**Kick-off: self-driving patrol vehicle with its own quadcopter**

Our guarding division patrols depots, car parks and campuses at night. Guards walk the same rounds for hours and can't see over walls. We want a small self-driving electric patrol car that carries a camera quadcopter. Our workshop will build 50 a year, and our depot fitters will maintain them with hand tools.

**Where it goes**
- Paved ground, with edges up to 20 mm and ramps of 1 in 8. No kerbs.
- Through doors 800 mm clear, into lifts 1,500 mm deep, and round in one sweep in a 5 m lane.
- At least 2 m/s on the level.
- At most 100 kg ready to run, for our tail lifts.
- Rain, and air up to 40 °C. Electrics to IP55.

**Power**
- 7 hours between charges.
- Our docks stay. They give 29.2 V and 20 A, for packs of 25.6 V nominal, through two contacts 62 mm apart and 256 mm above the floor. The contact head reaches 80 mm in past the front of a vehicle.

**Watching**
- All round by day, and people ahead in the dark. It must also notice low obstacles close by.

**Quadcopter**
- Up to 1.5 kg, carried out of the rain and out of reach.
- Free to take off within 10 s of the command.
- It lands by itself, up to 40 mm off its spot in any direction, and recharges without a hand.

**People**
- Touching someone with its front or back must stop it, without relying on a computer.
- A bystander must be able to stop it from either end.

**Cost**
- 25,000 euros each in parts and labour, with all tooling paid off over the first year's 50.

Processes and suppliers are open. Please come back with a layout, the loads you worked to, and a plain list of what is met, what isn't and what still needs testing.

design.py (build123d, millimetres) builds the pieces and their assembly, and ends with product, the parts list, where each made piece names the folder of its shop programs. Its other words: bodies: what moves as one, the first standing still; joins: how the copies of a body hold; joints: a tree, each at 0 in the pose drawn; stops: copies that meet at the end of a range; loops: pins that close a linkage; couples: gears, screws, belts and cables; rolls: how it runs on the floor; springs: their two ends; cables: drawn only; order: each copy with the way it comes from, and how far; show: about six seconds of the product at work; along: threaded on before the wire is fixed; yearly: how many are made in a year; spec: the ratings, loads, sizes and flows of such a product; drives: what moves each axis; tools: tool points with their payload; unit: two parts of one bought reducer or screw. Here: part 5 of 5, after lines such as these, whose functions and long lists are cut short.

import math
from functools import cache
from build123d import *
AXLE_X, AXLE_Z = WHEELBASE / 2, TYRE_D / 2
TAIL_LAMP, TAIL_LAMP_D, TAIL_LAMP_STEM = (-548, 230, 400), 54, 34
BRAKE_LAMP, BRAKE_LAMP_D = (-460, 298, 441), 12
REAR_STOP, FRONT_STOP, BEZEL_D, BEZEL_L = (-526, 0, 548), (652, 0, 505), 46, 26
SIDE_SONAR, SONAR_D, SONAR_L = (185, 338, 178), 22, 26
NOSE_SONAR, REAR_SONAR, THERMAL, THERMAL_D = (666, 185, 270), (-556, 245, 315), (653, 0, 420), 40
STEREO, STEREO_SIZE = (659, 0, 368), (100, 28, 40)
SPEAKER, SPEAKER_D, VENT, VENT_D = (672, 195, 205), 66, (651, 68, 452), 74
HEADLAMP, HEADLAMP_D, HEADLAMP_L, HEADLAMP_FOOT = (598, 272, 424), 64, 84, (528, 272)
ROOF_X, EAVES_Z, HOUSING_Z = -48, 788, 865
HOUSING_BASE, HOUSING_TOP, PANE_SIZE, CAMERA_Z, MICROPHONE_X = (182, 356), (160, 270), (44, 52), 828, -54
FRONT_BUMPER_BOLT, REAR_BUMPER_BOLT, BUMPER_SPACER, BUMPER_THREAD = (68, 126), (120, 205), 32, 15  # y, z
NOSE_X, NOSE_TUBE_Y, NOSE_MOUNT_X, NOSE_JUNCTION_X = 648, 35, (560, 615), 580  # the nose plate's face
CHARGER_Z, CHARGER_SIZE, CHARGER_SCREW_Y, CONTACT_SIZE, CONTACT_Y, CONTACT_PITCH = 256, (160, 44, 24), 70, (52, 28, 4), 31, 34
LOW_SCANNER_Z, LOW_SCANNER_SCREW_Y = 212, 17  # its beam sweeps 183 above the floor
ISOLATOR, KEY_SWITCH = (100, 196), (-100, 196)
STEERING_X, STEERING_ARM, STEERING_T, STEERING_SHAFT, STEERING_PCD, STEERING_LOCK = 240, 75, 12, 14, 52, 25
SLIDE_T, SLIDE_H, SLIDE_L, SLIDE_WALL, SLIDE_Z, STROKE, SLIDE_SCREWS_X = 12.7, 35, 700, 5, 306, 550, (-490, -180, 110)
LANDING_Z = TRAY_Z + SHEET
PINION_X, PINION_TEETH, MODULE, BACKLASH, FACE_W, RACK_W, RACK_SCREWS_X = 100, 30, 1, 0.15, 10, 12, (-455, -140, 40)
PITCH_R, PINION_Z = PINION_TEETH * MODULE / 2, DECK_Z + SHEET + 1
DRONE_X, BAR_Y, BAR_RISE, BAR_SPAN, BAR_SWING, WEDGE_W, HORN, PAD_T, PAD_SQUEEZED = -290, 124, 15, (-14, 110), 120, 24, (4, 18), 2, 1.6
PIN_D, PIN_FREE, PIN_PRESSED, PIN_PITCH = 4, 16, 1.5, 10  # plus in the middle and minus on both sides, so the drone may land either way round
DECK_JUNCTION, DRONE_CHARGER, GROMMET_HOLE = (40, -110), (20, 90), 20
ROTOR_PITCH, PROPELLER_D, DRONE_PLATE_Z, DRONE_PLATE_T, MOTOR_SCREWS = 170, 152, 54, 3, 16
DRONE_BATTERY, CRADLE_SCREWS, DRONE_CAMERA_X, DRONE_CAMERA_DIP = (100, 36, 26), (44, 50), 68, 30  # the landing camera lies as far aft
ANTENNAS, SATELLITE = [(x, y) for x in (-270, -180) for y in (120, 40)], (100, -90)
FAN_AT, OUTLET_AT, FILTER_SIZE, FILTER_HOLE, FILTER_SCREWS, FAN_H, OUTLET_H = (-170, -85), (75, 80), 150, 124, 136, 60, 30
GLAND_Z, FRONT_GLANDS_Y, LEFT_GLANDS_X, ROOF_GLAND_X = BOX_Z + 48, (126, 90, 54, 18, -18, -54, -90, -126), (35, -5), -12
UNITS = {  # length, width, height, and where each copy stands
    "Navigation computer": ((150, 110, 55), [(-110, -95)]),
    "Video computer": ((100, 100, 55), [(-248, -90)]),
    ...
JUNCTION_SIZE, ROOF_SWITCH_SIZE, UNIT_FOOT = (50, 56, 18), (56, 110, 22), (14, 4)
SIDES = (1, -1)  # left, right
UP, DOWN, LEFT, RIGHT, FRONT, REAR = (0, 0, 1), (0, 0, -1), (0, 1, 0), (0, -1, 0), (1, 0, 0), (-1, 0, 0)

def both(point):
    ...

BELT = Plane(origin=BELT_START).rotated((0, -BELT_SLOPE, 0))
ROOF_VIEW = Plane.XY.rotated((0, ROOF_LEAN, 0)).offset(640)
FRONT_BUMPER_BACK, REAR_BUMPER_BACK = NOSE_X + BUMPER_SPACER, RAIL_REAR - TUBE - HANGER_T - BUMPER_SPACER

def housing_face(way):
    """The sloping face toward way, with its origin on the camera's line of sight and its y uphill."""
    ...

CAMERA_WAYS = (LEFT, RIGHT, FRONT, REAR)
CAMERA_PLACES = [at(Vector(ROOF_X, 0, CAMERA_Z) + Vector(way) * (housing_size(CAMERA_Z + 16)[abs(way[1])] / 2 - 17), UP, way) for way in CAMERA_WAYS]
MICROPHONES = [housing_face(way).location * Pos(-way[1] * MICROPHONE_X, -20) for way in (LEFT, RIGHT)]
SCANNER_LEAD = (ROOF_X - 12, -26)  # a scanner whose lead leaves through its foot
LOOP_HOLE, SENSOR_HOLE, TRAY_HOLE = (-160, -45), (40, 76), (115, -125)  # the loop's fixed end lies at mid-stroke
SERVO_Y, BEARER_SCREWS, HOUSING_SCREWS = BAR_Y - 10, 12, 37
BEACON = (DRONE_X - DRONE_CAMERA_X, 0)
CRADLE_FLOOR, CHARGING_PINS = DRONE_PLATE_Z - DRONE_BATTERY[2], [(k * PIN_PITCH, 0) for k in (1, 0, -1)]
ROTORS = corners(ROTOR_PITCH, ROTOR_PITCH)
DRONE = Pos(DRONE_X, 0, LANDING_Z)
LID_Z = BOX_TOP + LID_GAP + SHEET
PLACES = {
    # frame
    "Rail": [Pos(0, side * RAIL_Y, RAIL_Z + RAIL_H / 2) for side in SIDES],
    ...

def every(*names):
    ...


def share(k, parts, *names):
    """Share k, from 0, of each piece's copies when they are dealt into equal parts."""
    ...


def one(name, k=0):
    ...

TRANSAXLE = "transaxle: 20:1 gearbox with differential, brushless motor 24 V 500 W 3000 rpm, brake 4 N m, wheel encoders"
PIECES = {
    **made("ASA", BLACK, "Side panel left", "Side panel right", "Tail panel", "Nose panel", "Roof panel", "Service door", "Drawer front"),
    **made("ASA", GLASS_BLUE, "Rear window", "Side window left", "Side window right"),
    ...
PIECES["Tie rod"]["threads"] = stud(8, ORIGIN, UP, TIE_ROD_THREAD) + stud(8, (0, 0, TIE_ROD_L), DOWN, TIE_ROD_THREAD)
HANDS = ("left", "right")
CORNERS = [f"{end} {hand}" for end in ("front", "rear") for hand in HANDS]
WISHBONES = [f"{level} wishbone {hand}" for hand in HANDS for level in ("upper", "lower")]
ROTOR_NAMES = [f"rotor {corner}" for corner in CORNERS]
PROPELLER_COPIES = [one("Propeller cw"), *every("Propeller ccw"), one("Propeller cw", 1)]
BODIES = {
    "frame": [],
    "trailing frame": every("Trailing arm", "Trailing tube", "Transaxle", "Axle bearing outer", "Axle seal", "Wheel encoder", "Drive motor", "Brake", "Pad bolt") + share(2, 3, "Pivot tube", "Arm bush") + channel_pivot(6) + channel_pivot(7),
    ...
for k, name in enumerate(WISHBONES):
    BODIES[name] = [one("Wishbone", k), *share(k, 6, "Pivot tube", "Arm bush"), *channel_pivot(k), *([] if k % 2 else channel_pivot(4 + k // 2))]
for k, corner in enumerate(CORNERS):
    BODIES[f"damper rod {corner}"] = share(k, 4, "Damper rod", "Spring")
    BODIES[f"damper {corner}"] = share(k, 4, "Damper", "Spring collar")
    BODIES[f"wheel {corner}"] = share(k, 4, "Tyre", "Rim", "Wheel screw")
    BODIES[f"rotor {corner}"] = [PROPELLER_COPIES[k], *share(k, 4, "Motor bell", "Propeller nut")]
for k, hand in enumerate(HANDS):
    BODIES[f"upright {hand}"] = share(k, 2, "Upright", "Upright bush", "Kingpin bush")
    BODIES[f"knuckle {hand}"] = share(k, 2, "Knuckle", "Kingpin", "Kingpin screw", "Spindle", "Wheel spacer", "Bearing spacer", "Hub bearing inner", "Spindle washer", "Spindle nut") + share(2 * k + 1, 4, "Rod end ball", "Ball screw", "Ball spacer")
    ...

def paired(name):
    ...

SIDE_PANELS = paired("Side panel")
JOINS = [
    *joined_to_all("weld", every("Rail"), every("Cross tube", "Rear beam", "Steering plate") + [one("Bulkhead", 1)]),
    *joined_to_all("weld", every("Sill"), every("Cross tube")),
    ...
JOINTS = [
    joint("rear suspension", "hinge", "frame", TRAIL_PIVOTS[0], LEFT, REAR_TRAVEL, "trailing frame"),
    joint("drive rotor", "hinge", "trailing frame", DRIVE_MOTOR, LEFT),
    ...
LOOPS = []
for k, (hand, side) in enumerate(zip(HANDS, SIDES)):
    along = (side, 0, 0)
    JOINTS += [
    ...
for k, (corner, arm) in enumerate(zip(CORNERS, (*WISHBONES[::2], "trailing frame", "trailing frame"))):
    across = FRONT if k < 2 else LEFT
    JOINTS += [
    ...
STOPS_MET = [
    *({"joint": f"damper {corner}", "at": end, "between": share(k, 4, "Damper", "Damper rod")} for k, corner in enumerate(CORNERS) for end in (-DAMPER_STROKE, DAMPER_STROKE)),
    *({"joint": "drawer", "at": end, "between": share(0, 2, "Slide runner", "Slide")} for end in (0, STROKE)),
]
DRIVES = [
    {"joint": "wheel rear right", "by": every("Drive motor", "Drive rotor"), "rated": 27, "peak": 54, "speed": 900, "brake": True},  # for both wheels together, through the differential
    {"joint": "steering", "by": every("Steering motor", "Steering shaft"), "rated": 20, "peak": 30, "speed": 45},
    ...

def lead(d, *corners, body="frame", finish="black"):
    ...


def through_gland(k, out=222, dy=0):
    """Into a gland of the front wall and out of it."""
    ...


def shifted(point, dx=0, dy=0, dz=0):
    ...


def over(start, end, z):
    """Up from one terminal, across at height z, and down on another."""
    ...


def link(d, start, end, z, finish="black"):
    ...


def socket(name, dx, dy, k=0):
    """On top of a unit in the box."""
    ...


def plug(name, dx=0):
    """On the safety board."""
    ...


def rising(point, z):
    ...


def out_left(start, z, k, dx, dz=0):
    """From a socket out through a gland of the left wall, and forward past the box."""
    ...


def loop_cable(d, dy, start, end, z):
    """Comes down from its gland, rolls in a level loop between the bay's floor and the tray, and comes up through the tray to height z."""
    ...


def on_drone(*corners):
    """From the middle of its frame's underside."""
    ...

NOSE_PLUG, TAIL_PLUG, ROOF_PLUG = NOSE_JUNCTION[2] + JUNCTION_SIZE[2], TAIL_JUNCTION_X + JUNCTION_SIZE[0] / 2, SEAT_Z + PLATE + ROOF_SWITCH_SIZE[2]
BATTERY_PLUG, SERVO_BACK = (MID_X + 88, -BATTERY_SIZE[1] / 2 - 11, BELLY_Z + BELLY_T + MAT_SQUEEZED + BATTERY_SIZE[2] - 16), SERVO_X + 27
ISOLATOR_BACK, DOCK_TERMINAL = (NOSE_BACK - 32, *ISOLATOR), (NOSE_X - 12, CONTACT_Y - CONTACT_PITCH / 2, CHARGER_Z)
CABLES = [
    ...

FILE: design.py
    lead(3, (-275, 42, AXLE_Z), (-275, 54, AXLE_Z), (-260, 66, AXLE_Z), (-260, 90, AXLE_Z), (-282, 90, AXLE_Z), body="trailing frame"),  # brake
    lead(3, (-275, 35, 179), (-275, 35, 216), (-365, 55, 216), (-416, 80, 196), (-416, 141, 196), (-416, 141, 173), body="trailing frame"),  # left encoder
    lead(3, (-275, -8, AXLE_Z), (-275, -18, AXLE_Z), (-258, -34, AXLE_Z), (-258, -105, AXLE_Z), (-340, -116, 196), (-416, -116, 196), (-416, -141, 196), (-416, -141, 173), body="trailing frame"),  # right encoder
    lead(5, (105, -78, 452), (132, -78, 452), (132, -30, 474), *through_gland(4, STEERING_X, 2), (STEERING_X, -8, 400)),  # steering cable
    lead(3, (105, -126, 452), (122, -120, 452), (142, -60, 460), *through_gland(4, 204, -2.5), (204, -20.5, 440), (203, SENSOR_HOLE[1], 400), (203, SENSOR_HOLE[1], 255), (*SENSOR_HOLE, 255), (*SENSOR_HOLE, 279), (60, 28, 279), (PINION_X - 16, 28, 279)),  # front end sensor
    lead(3, (PINION_X - 16, 24, 275), (PINION_X - STROKE + 16, 24, 275)),  # rear end sensor
    loop_cable(6, -2.2, [*rising(socket("Fuse block", 22, -16), 500), (112, FRONT_GLANDS_Y[7], 500), *through_gland(7, 226)], [(*DECK_JUNCTION, 335), (*DECK_JUNCTION, LANDING_Z + JUNCTION_SIZE[2])], 335),  # to the deck's junction
    loop_cable(4, 3, [(105, -136, 452), (126, -136, 452), *through_gland(6, 216, -2.6)], [(85, TRAY_HOLE[1] - 3, 314), (60, -60, 314), (-45, -60, 314), (-45, 0, 310), (PINION_X - 108, 0, 310)], 314),  # to the drawer motor
    lead(2.5, (15, -SERVO_Y, 305), (SERVO_BACK, -SERVO_Y, 305), body="drawer"),  # right servo
    lead(2.5, (15, -100, 304), (-70, -100, 304), (-70, SERVO_Y, 304), (SERVO_BACK, SERVO_Y, 304), body="drawer"),  # left servo
    lead(3, (15, -106, 300), (-58, -106, 300), (-58, 76, 300), (-10, 76, 300), body="drawer"),  # the drone's charger
    lead(2.5, (15, -97, 298), (-40, -97, 298), (-120, -42, 297), (-320, -42, 297), (-320, -12, 297), (BEACON[0] + 18, -12, 297), body="drawer"),  # beacon
    *(lead(1.5, (-10, 88 + x / 2, 308.5), (-90, 88 + x / 2, 308.5), (-160, 30 + x / 4, 308.5), (DRONE_X + x, 30 + x / 4, 308.5), (DRONE_X + x, PIN_D / 2, 308.5), body="drawer") for x, _ in CHARGING_PINS),
    lead(4, *rising(socket("Charge diode", 14, -12), 514), (112, 20.3, 514), *through_gland(3, 470, 2.3), (530, 26, 330), (530, 26, CHARGER_Z), shifted(DOCK_TERMINAL, -36), DOCK_TERMINAL, finish="red"),  # dock plus
    lead(4, *rising(socket("Drive controller", 50, -30), 505), (120, 15.7, 505), *through_gland(3, 470, -2.3), (530, -26, 330), (530, -26, CHARGER_Z), both(shifted(DOCK_TERMINAL, -36))[1], both(DOCK_TERMINAL)[1]),  # dock minus
    link(4, socket("Charge diode", -8, -8), socket("Fuse block", -10, 0), 496, "red"),
    link(6, socket("Contactor", 8, -10), socket("Fuse block", 0, -12), 524, "red"),  # inlet
    link(6, socket("Contactor", -8, -2), socket("Fuse block", 12, -12), 515, "red"),  # outlet
    link(4, socket("Fuse block", -20, 14), socket("Converter 19 V", -6, 30), 500, "red"),
    link(4, socket("Converter 19 V", -20, 30), socket("Converter 12 V", -14, 30), 496, "red"),
    link(4, socket("Fuse block", 4, 14), socket("Converter 5 V", -10, 30), 506, "red"),
    link(4, socket("Converter 5 V", 10, -30), socket("Fuse block", 8, 2), 511, "red"),  # on to the servos' cores
    link(4, socket("Fuse block", 22, 0), socket("Motor driver", -6, 14), 494, "red"),
    link(4, socket("Motor driver", 6, -14), socket("Motor driver", 6, -14, 1), 488, "red"),
    link(3, socket("Fuse block", -8, 14), plug("Supply"), 492, "red"),
    link(3, plug("Contactor"), socket("Contactor", 4, 6), 520),  # coil and mirror contact
    link(3, plug("Brake"), socket("Drive controller", 0, -30), 498),
    link(3, plug("Controller"), socket("Drive controller", 12, -30), 502),  # torque off, creep
    link(3, plug("Radio"), socket("Drone radio", 14, -10), 488),
    link(3, plug("Computers", 8), socket("Navigation computer", 54, 48), 516),  # heartbeats, state
    link(3, plug("Computers"), socket("Video computer", 28, 43), 524),
    link(3, socket("Motor driver", -10, 0, 1), socket("Drive controller", 40, -30), 494),  # inhibit
    link(3, socket("Drive controller", -30, -30), socket("Navigation computer", 40, 48), 518),  # CAN
    link(3, socket("Navigation computer", 50, -48), socket("Motor driver", -12, -12), 514),
    link(3, socket("Inertial unit", 0, 0), socket("Navigation computer", 26, 48), 514),
    link(4, socket("Converter 19 V", 10, -30), socket("Navigation computer", -20, 48), 520, "red"),
    link(4, socket("Converter 19 V", 0, -30), socket("Video computer", 8, 43), 522, "red"),
    link(3, socket("Converter 12 V", 20, -30), socket("Ethernet switch", -25, 22), 492, "red"),
    link(3, socket("Converter 12 V", -2, -30), socket("Modem", 15, 26), 492, "red"),
    lead(3, *over(socket("Converter 12 V", 8, -30), (*FAN_AT, LID_Z + 4), 508), finish="red"),  # the lid's fan
    link(4, socket("Ethernet switch", -5, -22), socket("Navigation computer", -40, 48), 518, "blue"),
    link(4, socket("Ethernet switch", -21, -22), socket("Video computer", -12, 43), 514, "blue"),
    link(4, socket("Ethernet switch", -36, 0), socket("Modem", 30, -12), 494, "blue"),
    link(4, socket("Ethernet switch", 36, 6), socket("Drone radio", -10, 8), 492, "blue"),
    *(lead(2.5, *rising(start, 498), (*spot, 502), (*spot, LID_Z - 8)) for start, spot in zip([*(socket("Modem", dx, 0) for dx in (-30, -14, 2)), socket("Drone radio", 0, 0)], (ANTENNAS[k] for k in (0, 2, 1, 3)))),
    lead(2.5, *over(socket("Modem", 18, 0), (*SATELLITE, LID_Z), 512)),
    lead(9, *rising(socket("Ethernet switch", 30, -20), 510), (ROOF_GLAND_X, -30, 510), (ROOF_GLAND_X, -110, GLAND_Z), (ROOF_GLAND_X, -230, GLAND_Z), (ROOF_GLAND_X, -205, 620), (-16, -156, 778), (ROOF_X, -118, 778), (ROOF_X, -ROOF_SWITCH_SIZE[1] / 2, 778)),  # roof trunk
    lead(5, (*SCANNER_LEAD, ROOF_PLUG), (*SCANNER_LEAD, HOUSING_Z)),
    *(lead(4, (ROOF_X + dx, y, ROOF_PLUG), (ROOF_X + dx, y, CAMERA_Z - 8), *turn, (place * Pos(-22, 0, -8)).position) for place, dx, y, turn in zip(CAMERA_PLACES, (0, 0, 2, -2), (44, -44, -32, 32), ((), (), [(ROOF_X + 6, 0, CAMERA_Z - 8)], [(ROOF_X - 6, 0, CAMERA_Z - 8)]))),
    *(lead(1.5, (ROOF_X - 16, side * 118, 818), (ROOF_X + MICROPHONE_X, side * 118, 812), (place * Pos(0, 0, -20)).position, (place * Pos(0, 0, -9)).position) for side, place in zip(SIDES, MICROPHONES)),
    lead(6, *rising(socket("Converter 12 V", 6, 30), 520), (100, 140, 520), *through_gland(0, 300, 1.7), (500, 30, 420), (560, -8, 385), (560, -8, NOSE_PLUG)),  # body trunk
    lead(3, *rising(plug("Buttons"), 506), (100, 122.8, 506), *through_gland(0, 300, -3.1), (540, 4, FRONT_STOP[2]), shifted(FRONT_STOP, -42, 4), finish="yellow"),
    lead(3, shifted(FRONT_STOP, -42, -4), (550, -4, FRONT_STOP[2]), (470, -180, 455), (300, -244, 440), (100, -262, 436), (-150, -262, 436), (-400, -225, 470), (-440, 0, REAR_STOP[2]), shifted(REAR_STOP, 42), finish="yellow"),  # on to the rear button
    lead(3, *out_left(plug("Bumpers"), 502, 0, 2.4, 1.5), (470, -24, 380), (520, -40, 250), (590, -8, 196), (590, -8, 103), (FRONT_BUMPER_BACK, -8, 103), finish="yellow"),
    lead(3, *out_left(plug("Bumpers", 8), 497, 0, 2.4, -1.6), (212, 86, 400), (212, 86, 263), (-470, 86, 263), (-480, 86, REAR_BUMPER_BOLT[1]), (REAR_BUMPER_BACK, 86, REAR_BUMPER_BOLT[1]), finish="yellow"),
    lead(3, *out_left(plug("Key"), 507, 0, -2.4, 1.5), (470, -40, 380), (560, KEY_SWITCH[0], 260), (560, *KEY_SWITCH), (NOSE_X - 42, *KEY_SWITCH), finish="yellow"),
    lead(4, *out_left(socket("Ethernet switch", 20, 22), 502, 0, -2, -2), (470, 40, 380), (520, 40, 250), (580, 0, LOW_SCANNER_Z), (NOSE_X, 0, LOW_SCANNER_Z), finish="blue"),
    lead(4, *out_left(socket("Ethernet switch", 6, 22), 506, 1, 2.3), (530, 0, THERMAL[2]), shifted(THERMAL, -62), finish="blue"),
    lead(4, *out_left(socket("Ethernet switch", -8, 22), 510, 1, -2.3), (570, 20, STEREO[2] + 6), shifted(STEREO, -STEREO_SIZE[2], 20, 6), finish="blue"),
    lead(6, *rising((560, 8, NOSE_PLUG), 375), (470, 170, 440), (300, 244, 436), (100, 262, 436), (-150, 262, 436), (-390, 236, 470), (-420, 0, 499), (TAIL_PLUG, 0, 499)),  # on to the tail's junction
    *(lead(2.6, *on_drone((-23, y, 0), (-23, y, 23), (-16, y, 33), (-2, y, 33), (4, y, 20)), body="drone", finish=finish) for y, finish in ((1.5, "red"), (-1.5, "black"))),
    lead(1.5, *on_drone((0, 0, 20), (0, 0, DRONE_PLATE_T + 36)), body="drone"),
    *(lead(1.5, *on_drone((k * 18, 0, 7), (k * 42, 0, 10), (k * DRONE_CAMERA_X, 30, 10), (k * DRONE_CAMERA_X, 32, -9), (k * DRONE_CAMERA_X, half, -9)), body="drone") for k, half in ((1, 20), (-1, 16))),
    *(lead(4.4, *on_drone((x / 34, math.copysign(18, y), 7.5), (x / 34, y / 2, 11), (x * 0.88, y * 0.88, 8)), body="drone") for x, y in ROTORS),  # three cores each
]
for side in SIDES:
    across = lambda *corners: [(x, side * y, z) for x, y, z in corners]
    CABLES += [
        lead(3, *across(*rising((570, 10, NOSE_PLUG), 362), (470, 175, 425), (300, 248, 425), (95, 262, 425), (95, 262, SIDE_SONAR[2]), (110, 292, SIDE_SONAR[2]), (SIDE_SONAR[0], 292, SIDE_SONAR[2]), shifted(SIDE_SONAR, dy=-SONAR_L))),
        lead(3, *across(*rising((577, 10, NOSE_PLUG), 358), (560, 150, 330), (*HEADLAMP_FOOT, 320), (*HEADLAMP_FOOT, HEADLAMP[2]), shifted(HEADLAMP, -24))),
        lead(3, *across(*rising((584, 10, NOSE_PLUG), 356), (590, 160, 335), (600, *SPEAKER[1:]), shifted(SPEAKER, -38))),
        lead(3, *across(*rising((591, 10, NOSE_PLUG), 356), (598, 160, 335), (610, *NOSE_SONAR[1:]), shifted(NOSE_SONAR, -SONAR_L))),
        lead(3, *across(*rising((598, 10, NOSE_PLUG), 356), (575, VENT[1], 390), (570, *VENT[1:]), shifted(VENT, -50))),
        lead(3, *across((TAIL_PLUG, 12, 494), (-456, 12, 494), (-456, 150, 484), (-468, 226, 430), (-510, REAR_SONAR[1], 368), (-510, *REAR_SONAR[1:]), shifted(REAR_SONAR, SONAR_L))),
        lead(3, *across((TAIL_PLUG, 12, 499), (-449, 12, 499), (-449, 150, 490), (-455, 228, 440), (-495, *TAIL_LAMP[1:]), shifted(TAIL_LAMP, 26))),
        lead(3, *across((TAIL_PLUG, 12, 504), (-442, 12, 504), (-442, 150, 495), (BRAKE_LAMP[0], 245, BRAKE_LAMP[2]), shifted(BRAKE_LAMP, dy=-16))),
    ]


def put(copies, way=None, distance=40, **more):
    return {"put": list(copies), **({"from": list(way), "travel": distance} if way else {}), **more}


def group(name, *steps):
    return {"group": name, "steps": list(steps)}


def fit(name, way, distance=40, **more):
    return put([f"@{name}"], way, distance, **more)


def axis_of(copy):
    name, k = copy.rsplit("-", 1)
    return tuple(round(v, 4) + 0 for v in Plane(PLACES[name][int(k) - 1]).z_dir)


def inserted(copies, distance=30, back=False):
    """Each copy goes in along its own axis; those that go in the same way share a step."""
    ways = dict.fromkeys(map(axis_of, copies))
    return [put([copy for copy in copies if axis_of(copy) == way], -Vector(way) if back else way, distance) for way in ways]


def bolted(kind, *numbers):
    return [*inserted([one(f"{kind} nut", k) for k in numbers], 12), *inserted([one(f"{kind} bolt", k) for k in numbers], 95)]


def bushed_steps(k):
    return [*inserted([one("Pivot tube", k)], 70), *inserted(share(k, 6, "Arm bush")), *inserted(share(k, 6, "Long sleeve"), 40)]


def frame_steps():
    return [
        put([one("Cross tube")]),
        *(put([one("Hanger", 2 * k + outer)], (0, side, 0), 170) for k, side in enumerate(SIDES) for outer in (1, 0)),
        put(every("Rail", "Sill"), UP, 60),
        put([one("Cross tube", 1)], DOWN),
        put(every("Rear beam"), REAR),
        put(every("Steering plate"), DOWN),
        put([one("Bulkhead", 1)], FRONT),
        put(every("Spine"), FRONT),
        put([one("Bulkhead")], FRONT),
        put(every("Nose tube", "Nose stay"), FRONT),
        put(every("Nose plate"), FRONT),
        put(every("Bumper lug"), REAR),
        *inserted(every("Bay rivet nut", "Belly rivet nut", "Hoop rivet nut")),
    ]


def damper_steps(k):
    name = f"damper {CORNERS[k]}"
    return [
        group(
            name,
            put(share(k, 4, "Damper rod", "Damper")),
            *inserted([one("Spring", k)], 150),
            *(put([collar], axis_of(collar), 50) for collar in share(k, 4, "Spring collar")),
            *inserted(share(k, 4, "Long spacer", "Short spacer")),
        ),
        fit(name, UP, 260),
    ]


def wheel_steps(k, *hub):
    return group(f"wheel {CORNERS[k]}", *hub, put(share(k, 4, "Rim", "Tyre"), axis_of(one("Rim", k)), 100), *inserted(share(k, 4, "Wheel screw")))


def rear_axle_steps():
    unit = [name for name, piece in PIECES.items() if piece.get("bought") == TRANSAXLE]
    steps = [
        group("rear axle", put(every("Trailing tube")), put([one("Trailing arm")], LEFT), put([one("Trailing arm", 1)], RIGHT), *bushed_steps(4), *bushed_steps(5), put(every(*unit), UP, 140), *inserted(every("Pad bolt"))),
        fit("rear axle", DOWN, 160),
        *bolted("Hanger", 0, 1),
        *damper_steps(2),
        *damper_steps(3),
        put(every("Hanger nut")[2:], UP),
        *inserted(every("Hanger bolt")[2:], 95),
        *bolted("Channel", 6, 7),
        put(every("Hub key"), FRONT, 15),
    ]
    for k, side in enumerate(SIDES):
        steps += [wheel_steps(2 + k, put([one("Rear hub", k)])), fit(f"wheel {CORNERS[2 + k]}", (0, side, 0), 110)]
    return [*steps, *inserted(every("Hub washer")), *inserted(every("Hub screw"))]


def front_axle_steps():
    steps = []
    for k, name in enumerate(WISHBONES):
        steps += [group(name, put([one("Wishbone", k)]), *bushed_steps(k)), fit(name, (0, SIDES[k // 2], 0), 140)]
    steps += bolted("Bulkhead", 0, 1, 2, 3)
    for k, (hand, side) in enumerate(zip(HANDS, SIDES)):
        out = (0, side, 0)
        steps += [
            group(f"knuckle {hand}", put([one("Knuckle", k)]), *inserted([one("Spindle", k)], 120, back=True)),
            group(
                f"upright {hand}",
                put([one("Upright", k)]),
                *inserted(share(k, 2, "Upright bush", "Kingpin bush"), 16),
                *inserted(every("Short sleeve")[2 * k : 2 * k + 2], 60),
                fit(f"knuckle {hand}", out, 80),
                put([one("Kingpin", k)], UP, 100),
                *inserted(share(k, 2, "Kingpin screw"), 16),
            ),
            fit(f"upright {hand}", out, 60),
            *damper_steps(k),
        ]
    steps += [
        *bolted("Channel", 0, 1, 2, 3, 4, 5),
        *bolted("Bulkhead", 4, 5),
        put(every("Steering motor", "Steering shaft"), UP, 90),
        *inserted(every("Steering motor screw")),
        put(every("Steering key"), FRONT, 10),
        put(every("Steering stop"), DOWN),
        *inserted(every("Steering stop screw"), 45),
        put(every("Steering arm"), DOWN),
        *inserted(every("Steering washer")),
        *inserted(every("Steering screw")),
    ]
    for k, (hand, side) in enumerate(zip(HANDS, SIDES)):
        out = (0, side, 0)
        ends = [[one("Tie rod nut", 2 * k + end)] for end in (0, 1)], [share(2 * k + end, 4, "Rod end", "Rod end ball") for end in (0, 1)]
        steps += [
            group(f"tie rod {hand}", put([one("Tie rod", k)]), *(put(copies, (0, way * side, 0), 30) for pair in ends for copies, way in zip(pair, (-1, 1))), *inserted(share(k, 2, "Ball spacer"))),
            fit(f"tie rod {hand}", None, path=[[-40, 0, 0], [0, 0, -100]]),
            *inserted(share(k, 2, "Ball screw")),
            put([one("Wheel spacer", k)], out, 80),
            wheel_steps(
                k,
                put([one("Front hub", k)]),
                put(share(2 * k, 4, "Hub bearing inner", "Hub bearing outer"), (0, -side, 0)),
                put([one("Bearing spacer", k)], out, 50),
                put(share(2 * k + 1, 4, "Hub bearing inner", "Hub bearing outer"), out),
            ),
            fit(f"wheel {CORNERS[k]}", out, 110),
        ]
    return [*steps, *inserted(every("Spindle washer")), *inserted(every("Spindle nut")), *inserted(every("Hub cap"))]


def drone_steps():
    return group(
        "drone",
        put(every("Drone frame")),
        put(every("Flight controller"), UP),
        put(every("Drone camera", "Landing camera", "Drone battery"), DOWN),
        put(every("Undercarriage"), DOWN, 60),
        put(every("Canopy"), UP),
        *inserted(every("Canopy screw", "Drone camera screw")),
        put(every("Rotor guard"), UP, 60),
        *(put(share(k, 4, "Drone motor", "Motor bell"), UP) for k in range(4)),
        *inserted(every("Drone motor screw")),
        put([*PROPELLER_COPIES, *every("Drone receiver")], UP),
        *inserted(every("Propeller nut")),
    )


def drawer_steps():
    clamps = []
    for k, hand in enumerate(HANDS):
        clamps += [
            group(f"bar {hand}", put([one(f"Clamp bar {hand}")]), put([one("Clamp pad", k)], DOWN), put([one("Bar bearer", k)], REAR, 20)),
            fit(f"bar {hand}", None, path=[[0, SIDES[k] * 31, 0], [260, 0, 0], [0, 0, 90]]),
            group(f"servo {hand}", put([one("Servo housing", k)]), put(share(k, 2, "Servo", "Servo output"), FRONT), *inserted(share(k, 2, "Servo screw"))),
            fit(f"servo {hand}", FRONT, 90),
        ]
    return [
        group(
            "bay",
            put(every("Bay")),
            *inserted(every("Bay nut")),
            *(put(share(k, 2, "Slide", "Slide runner"), (0, -side, 0)) for k, side in enumerate(SIDES)),
            *inserted(every("Slide screw")),
            put(every("Rack", "End sensor") + every("Grommet")[:2], UP),
            *inserted(every("End sensor screw"), 20),
        ),
        fit("bay", UP, 220),
        *inserted(every("Bay screw")),
        drone_steps(),
        group(
            "drawer",
            put(every("Tray")),
            *inserted(every("Deck nut"), 10),
            put(every("Drawer motor", "Drawer shaft"), UP),
            *inserted(every("Drawer motor screw")),
            put(every("Pinion"), DOWN),
            *inserted(every("Pinion screw"), 16),
            put(every("Pin block", "Landing guide", "Beacon"), UP),
            *inserted(every("Beacon screw")),
            put(every("Charging pin"), UP),
            fit("drone", UP, 100),
            *clamps,
            *inserted(every("Deck screw")),
            put([*share(2, 3, "Grommet", "Junction"), one("Drone charger")], UP),
            *inserted(share(2, 3, "Junction screw") + every("Charger screw")),
        ),
        fit("drawer", UP, 180),
        *inserted(every("Runner screw"), 10),
        *inserted(every("Rack screw")),
    ]


def nose_plate_steps():
    return [
        put(every("Isolator"), REAR, 40),
        put(every("Main fuse"), UP, 80),
        *inserted(every("Switch screw")),
        *inserted(every("Key switch"), 50),
        *inserted(every("Key switch ring"), 45),
        put(every("Low scanner"), FRONT),
        *inserted(every("Low scanner screw")),
        group("charger", put(every("Charger block")), *inserted(every("Contact sleeve", "Charge contact")), *inserted(every("Contact screw"), 45), *inserted(every("Contact nut")), *inserted(every("Terminal nut"))),
        fit("charger", FRONT, 50),
        *inserted(every("Block screw"), 35),
    ]


def electrics_steps():
    return [
        group("battery", put(every("Belly tray")), *inserted(every("Strap nut")), put(every("Battery mat"), UP, 110), put(every("Battery"), UP, 130), put(every("Battery strap"), UP, 150), *inserted(every("Strap screw"))),
        fit("battery", DOWN, 170),
        *inserted(every("Belly screw")),
        *nose_plate_steps(),
        *inserted(every("Bumper spacer")),
        put(every("Front bumper strip"), FRONT, 60),
        put(every("Rear bumper strip"), REAR, 60),
        *inserted(every("Bumper bolt"), 55),
        *drawer_steps(),
        group("shelf", put(every("Shelf")), *inserted(every("Mount nut")), put(every("Rubber mount"), UP)),
        fit("shelf", UP),
        *inserted(every("Shelf screw")),
        group(
            "control box",
            put(every("Control box")),
            put(every("Box post"), UP, 100),
            *inserted(every("Lid nut", "Unit nut")),
            put(every("Standoff"), DOWN),
            *inserted(every("Gland")),
            *inserted(every("Gland nut"), 12),
            put(every(*UNITS, "Safety board"), UP, 110),
            *inserted(every("Unit screw", "Board screw")),
        ),
        fit("control box", UP),
        *inserted(every("Mount screw")),
        put(every("Box gasket"), UP),
        put(every("Lid spacer"), UP),
        group("lid", put(every("Box lid")), *inserted(every("Antenna nut")), put(every("Antenna", "Satellite antenna", "Fan", "Outlet filter"), UP), *inserted(every("Fan screw"))),
        fit("lid", UP),
        *inserted(every("Lid screw")),
        group("hoop", put(every("Hoop")), put(every("Hoop foot"), DOWN), put(every("Scanner seat"), UP)),
        fit("hoop", UP, 400),
        *inserted(every("Hoop bolt")),
        put(every("Roof switch"), UP),
        *inserted(every("Roof switch screw")),
    ]


def body_steps():
    sides = []
    for k, (hand, side) in enumerate(zip(HANDS, SIDES)):
        out, inward = (0, side, 0), (0, -side, 0)
        sides.append(
            group(
                f"side {hand}",
                put([SIDE_PANELS[k]]),
                put(every(f"Side window {hand}", f"Front mount {hand}", f"Rear mount {hand}"), inward, 200),
                *inserted([one("Mount insert", k), one("Mount insert", k + 2)], 12),
                *inserted([one("Brake lamp", k), one("Sonar", 2 + k)]),
                put(every(f"Brake lens {hand}"), out, 60),
                put(every(f"Headlamp pod {hand}"), UP, 60),
                *inserted([one("Headlamp", k)]),
            )
        )
    stop = lambda k: [*inserted([one("Stop bezel", k)]), *inserted([one("Stop button", k)], 50), *inserted([one("Stop button ring", k)], 45)]
    mount = lambda k, name: group(name.lower(), put(every(name)), *inserted(share(2 + k, 4, "Mount insert") + share(k, 2, "Junction insert"), 12), put([one("Junction", k)], UP), *inserted(share(k, 3, "Junction screw")))
    return [
        *sides,
        mount(0, "Nose mount"),
        group("nose", put(every("Nose panel")), fit("nose mount", REAR, 120), *inserted(every("Speaker", "Thermal camera", "Stereo camera", "Vent fan") + share(0, 2, "Sonar"), 80), *stop(0)),
        mount(1, "Tail mount"),
        group("tail", put(every("Tail panel")), fit("tail mount", FRONT, 140), *inserted(every("Tail lamp", "Rear sonar")), put(every("Hatch seal"), REAR, 80), *stop(1)),
        group(
            "body",
            put(["@side left"]),
            fit("tail", RIGHT, 700),
            fit("nose", RIGHT, 700),
            fit("side right", RIGHT, 400),
            put(every("Rear window", "Roof panel"), UP, 300),
            put(every("Belt trim"), BELT.z_dir, 200),
            *(put([trim], (0, side, 0.7), 150) for trim, side in zip(paired("Window trim"), SIDES)),
            put(every("Screen trim"), FRONT, 60),
            put(every("Roof seal", "Door seal"), UP),
            *inserted(every("Door nut"), 20),
        ),
        fit("body", UP, 760),
        *inserted(every("Body screw"), 50),
        put(every("Service door"), ROOF_VIEW.z_dir),
        *inserted(every("Door screw")),
        group(
            "roof housing",
            put(every("Roof housing")),
            *inserted(every("Microphone", "Camera window"), 15),
            *(put([plate], housing_face(way).z_dir) for plate, way in zip(every("Camera plate"), CAMERA_WAYS)),
            put(every("Scanner seal"), UP),
            put(every("Scanner", "Scanner head"), UP),
            *inserted(every("Scanner washer")),
            *inserted(every("Scanner screw")),
            put(every("Camera"), DOWN, 80),
            *inserted(every("Camera screw")),
        ),
        fit("roof housing", UP, 60),
        *inserted(every("Housing screw"), 110),
        put(every("Hole plug"), UP),
        group("drawer front", put(every("Drawer bracket")), *inserted(every("Bracket insert"), 12), put(every("Drawer front"), REAR, 100)),
        fit("drawer front", REAR, 140),
        *inserted(every("Bracket screw"), 160),
    ]


product = {
    "name": "Security patrol robot with quadcopter",
    "yearly": 50,
    "pieces": PIECES,
    "bodies": BODIES,
    "joins": JOINS,
    "joints": JOINTS,
    "stops": STOPS_MET,
    "loops": LOOPS,
    "couples": [
        {"follows": "drive rotor", "drive": "wheel rear right", "ratio": 20, "between": every("Drive rotor", "Differential"), "unit": True},
        {"follows": "wheel rear left", "drive": "wheel rear right", "ratio": 1, "between": every("Long half shaft", "Differential"), "unit": True},  # true only running straight: the differential lets them differ
        {"follows": "pinion", "drive": "drawer", "ratio": math.degrees(1 / PITCH_R), "between": every("Pinion", "Rack")},
    ],
    "springs": [
        {"copy": one("Spring", k), "from": [f"damper rod {corner}", list(PLACES["Spring"][k].position)], "to": [f"damper {corner}", list(PLACES["Spring collar"][2 * k].position)]} for k, corner in enumerate(CORNERS)
    ],
    "rolls": {"along": list(FRONT), "wheels": [[f"wheel {corner}", one("Tyre", k)] for k, corner in enumerate(CORNERS)], "driven_by": "wheel rear right"},
    "drives": DRIVES,
    "tools": [{"on": one("Tray"), "at": list(DRONE.position), "payload_kg": 1.5}],  # the payload is the drone itself
    "cables": CABLES,
    "order": [*frame_steps(), *rear_axle_steps(), *front_axle_steps(), *electrics_steps(), *body_steps()],  # welding, coating and wiring have no steps of their own
    "show": [
        {"move": {"wheel rear right": 180, "scanner": 1080}, "seconds": 1.2},
        {"move": {"steering": STEERING_LOCK, "scanner": 1620}, "seconds": 0.6},
        {"move": {"steering": 0, "scanner": 2160}, "seconds": 0.6},
        {"move": {"drawer": STROKE, "scanner": 3240}, "seconds": 1.5},
        {"move": {"clamp left": BAR_SWING, "clamp right": BAR_SWING, **dict.fromkeys(ROTOR_NAMES, 720)}, "seconds": 0.7},
        {"move": {"take-off": 600, "scanner": 4320, **dict.fromkeys(ROTOR_NAMES, 5040)}, "seconds": 1.6},
    ],
    "spec": {"size": [1350, 710, 937], "grams": 90000, "volts": 25.6, "ip": 55, "run_hours": 7},  # IP55 holds for the electrics; the chassis is open below
}
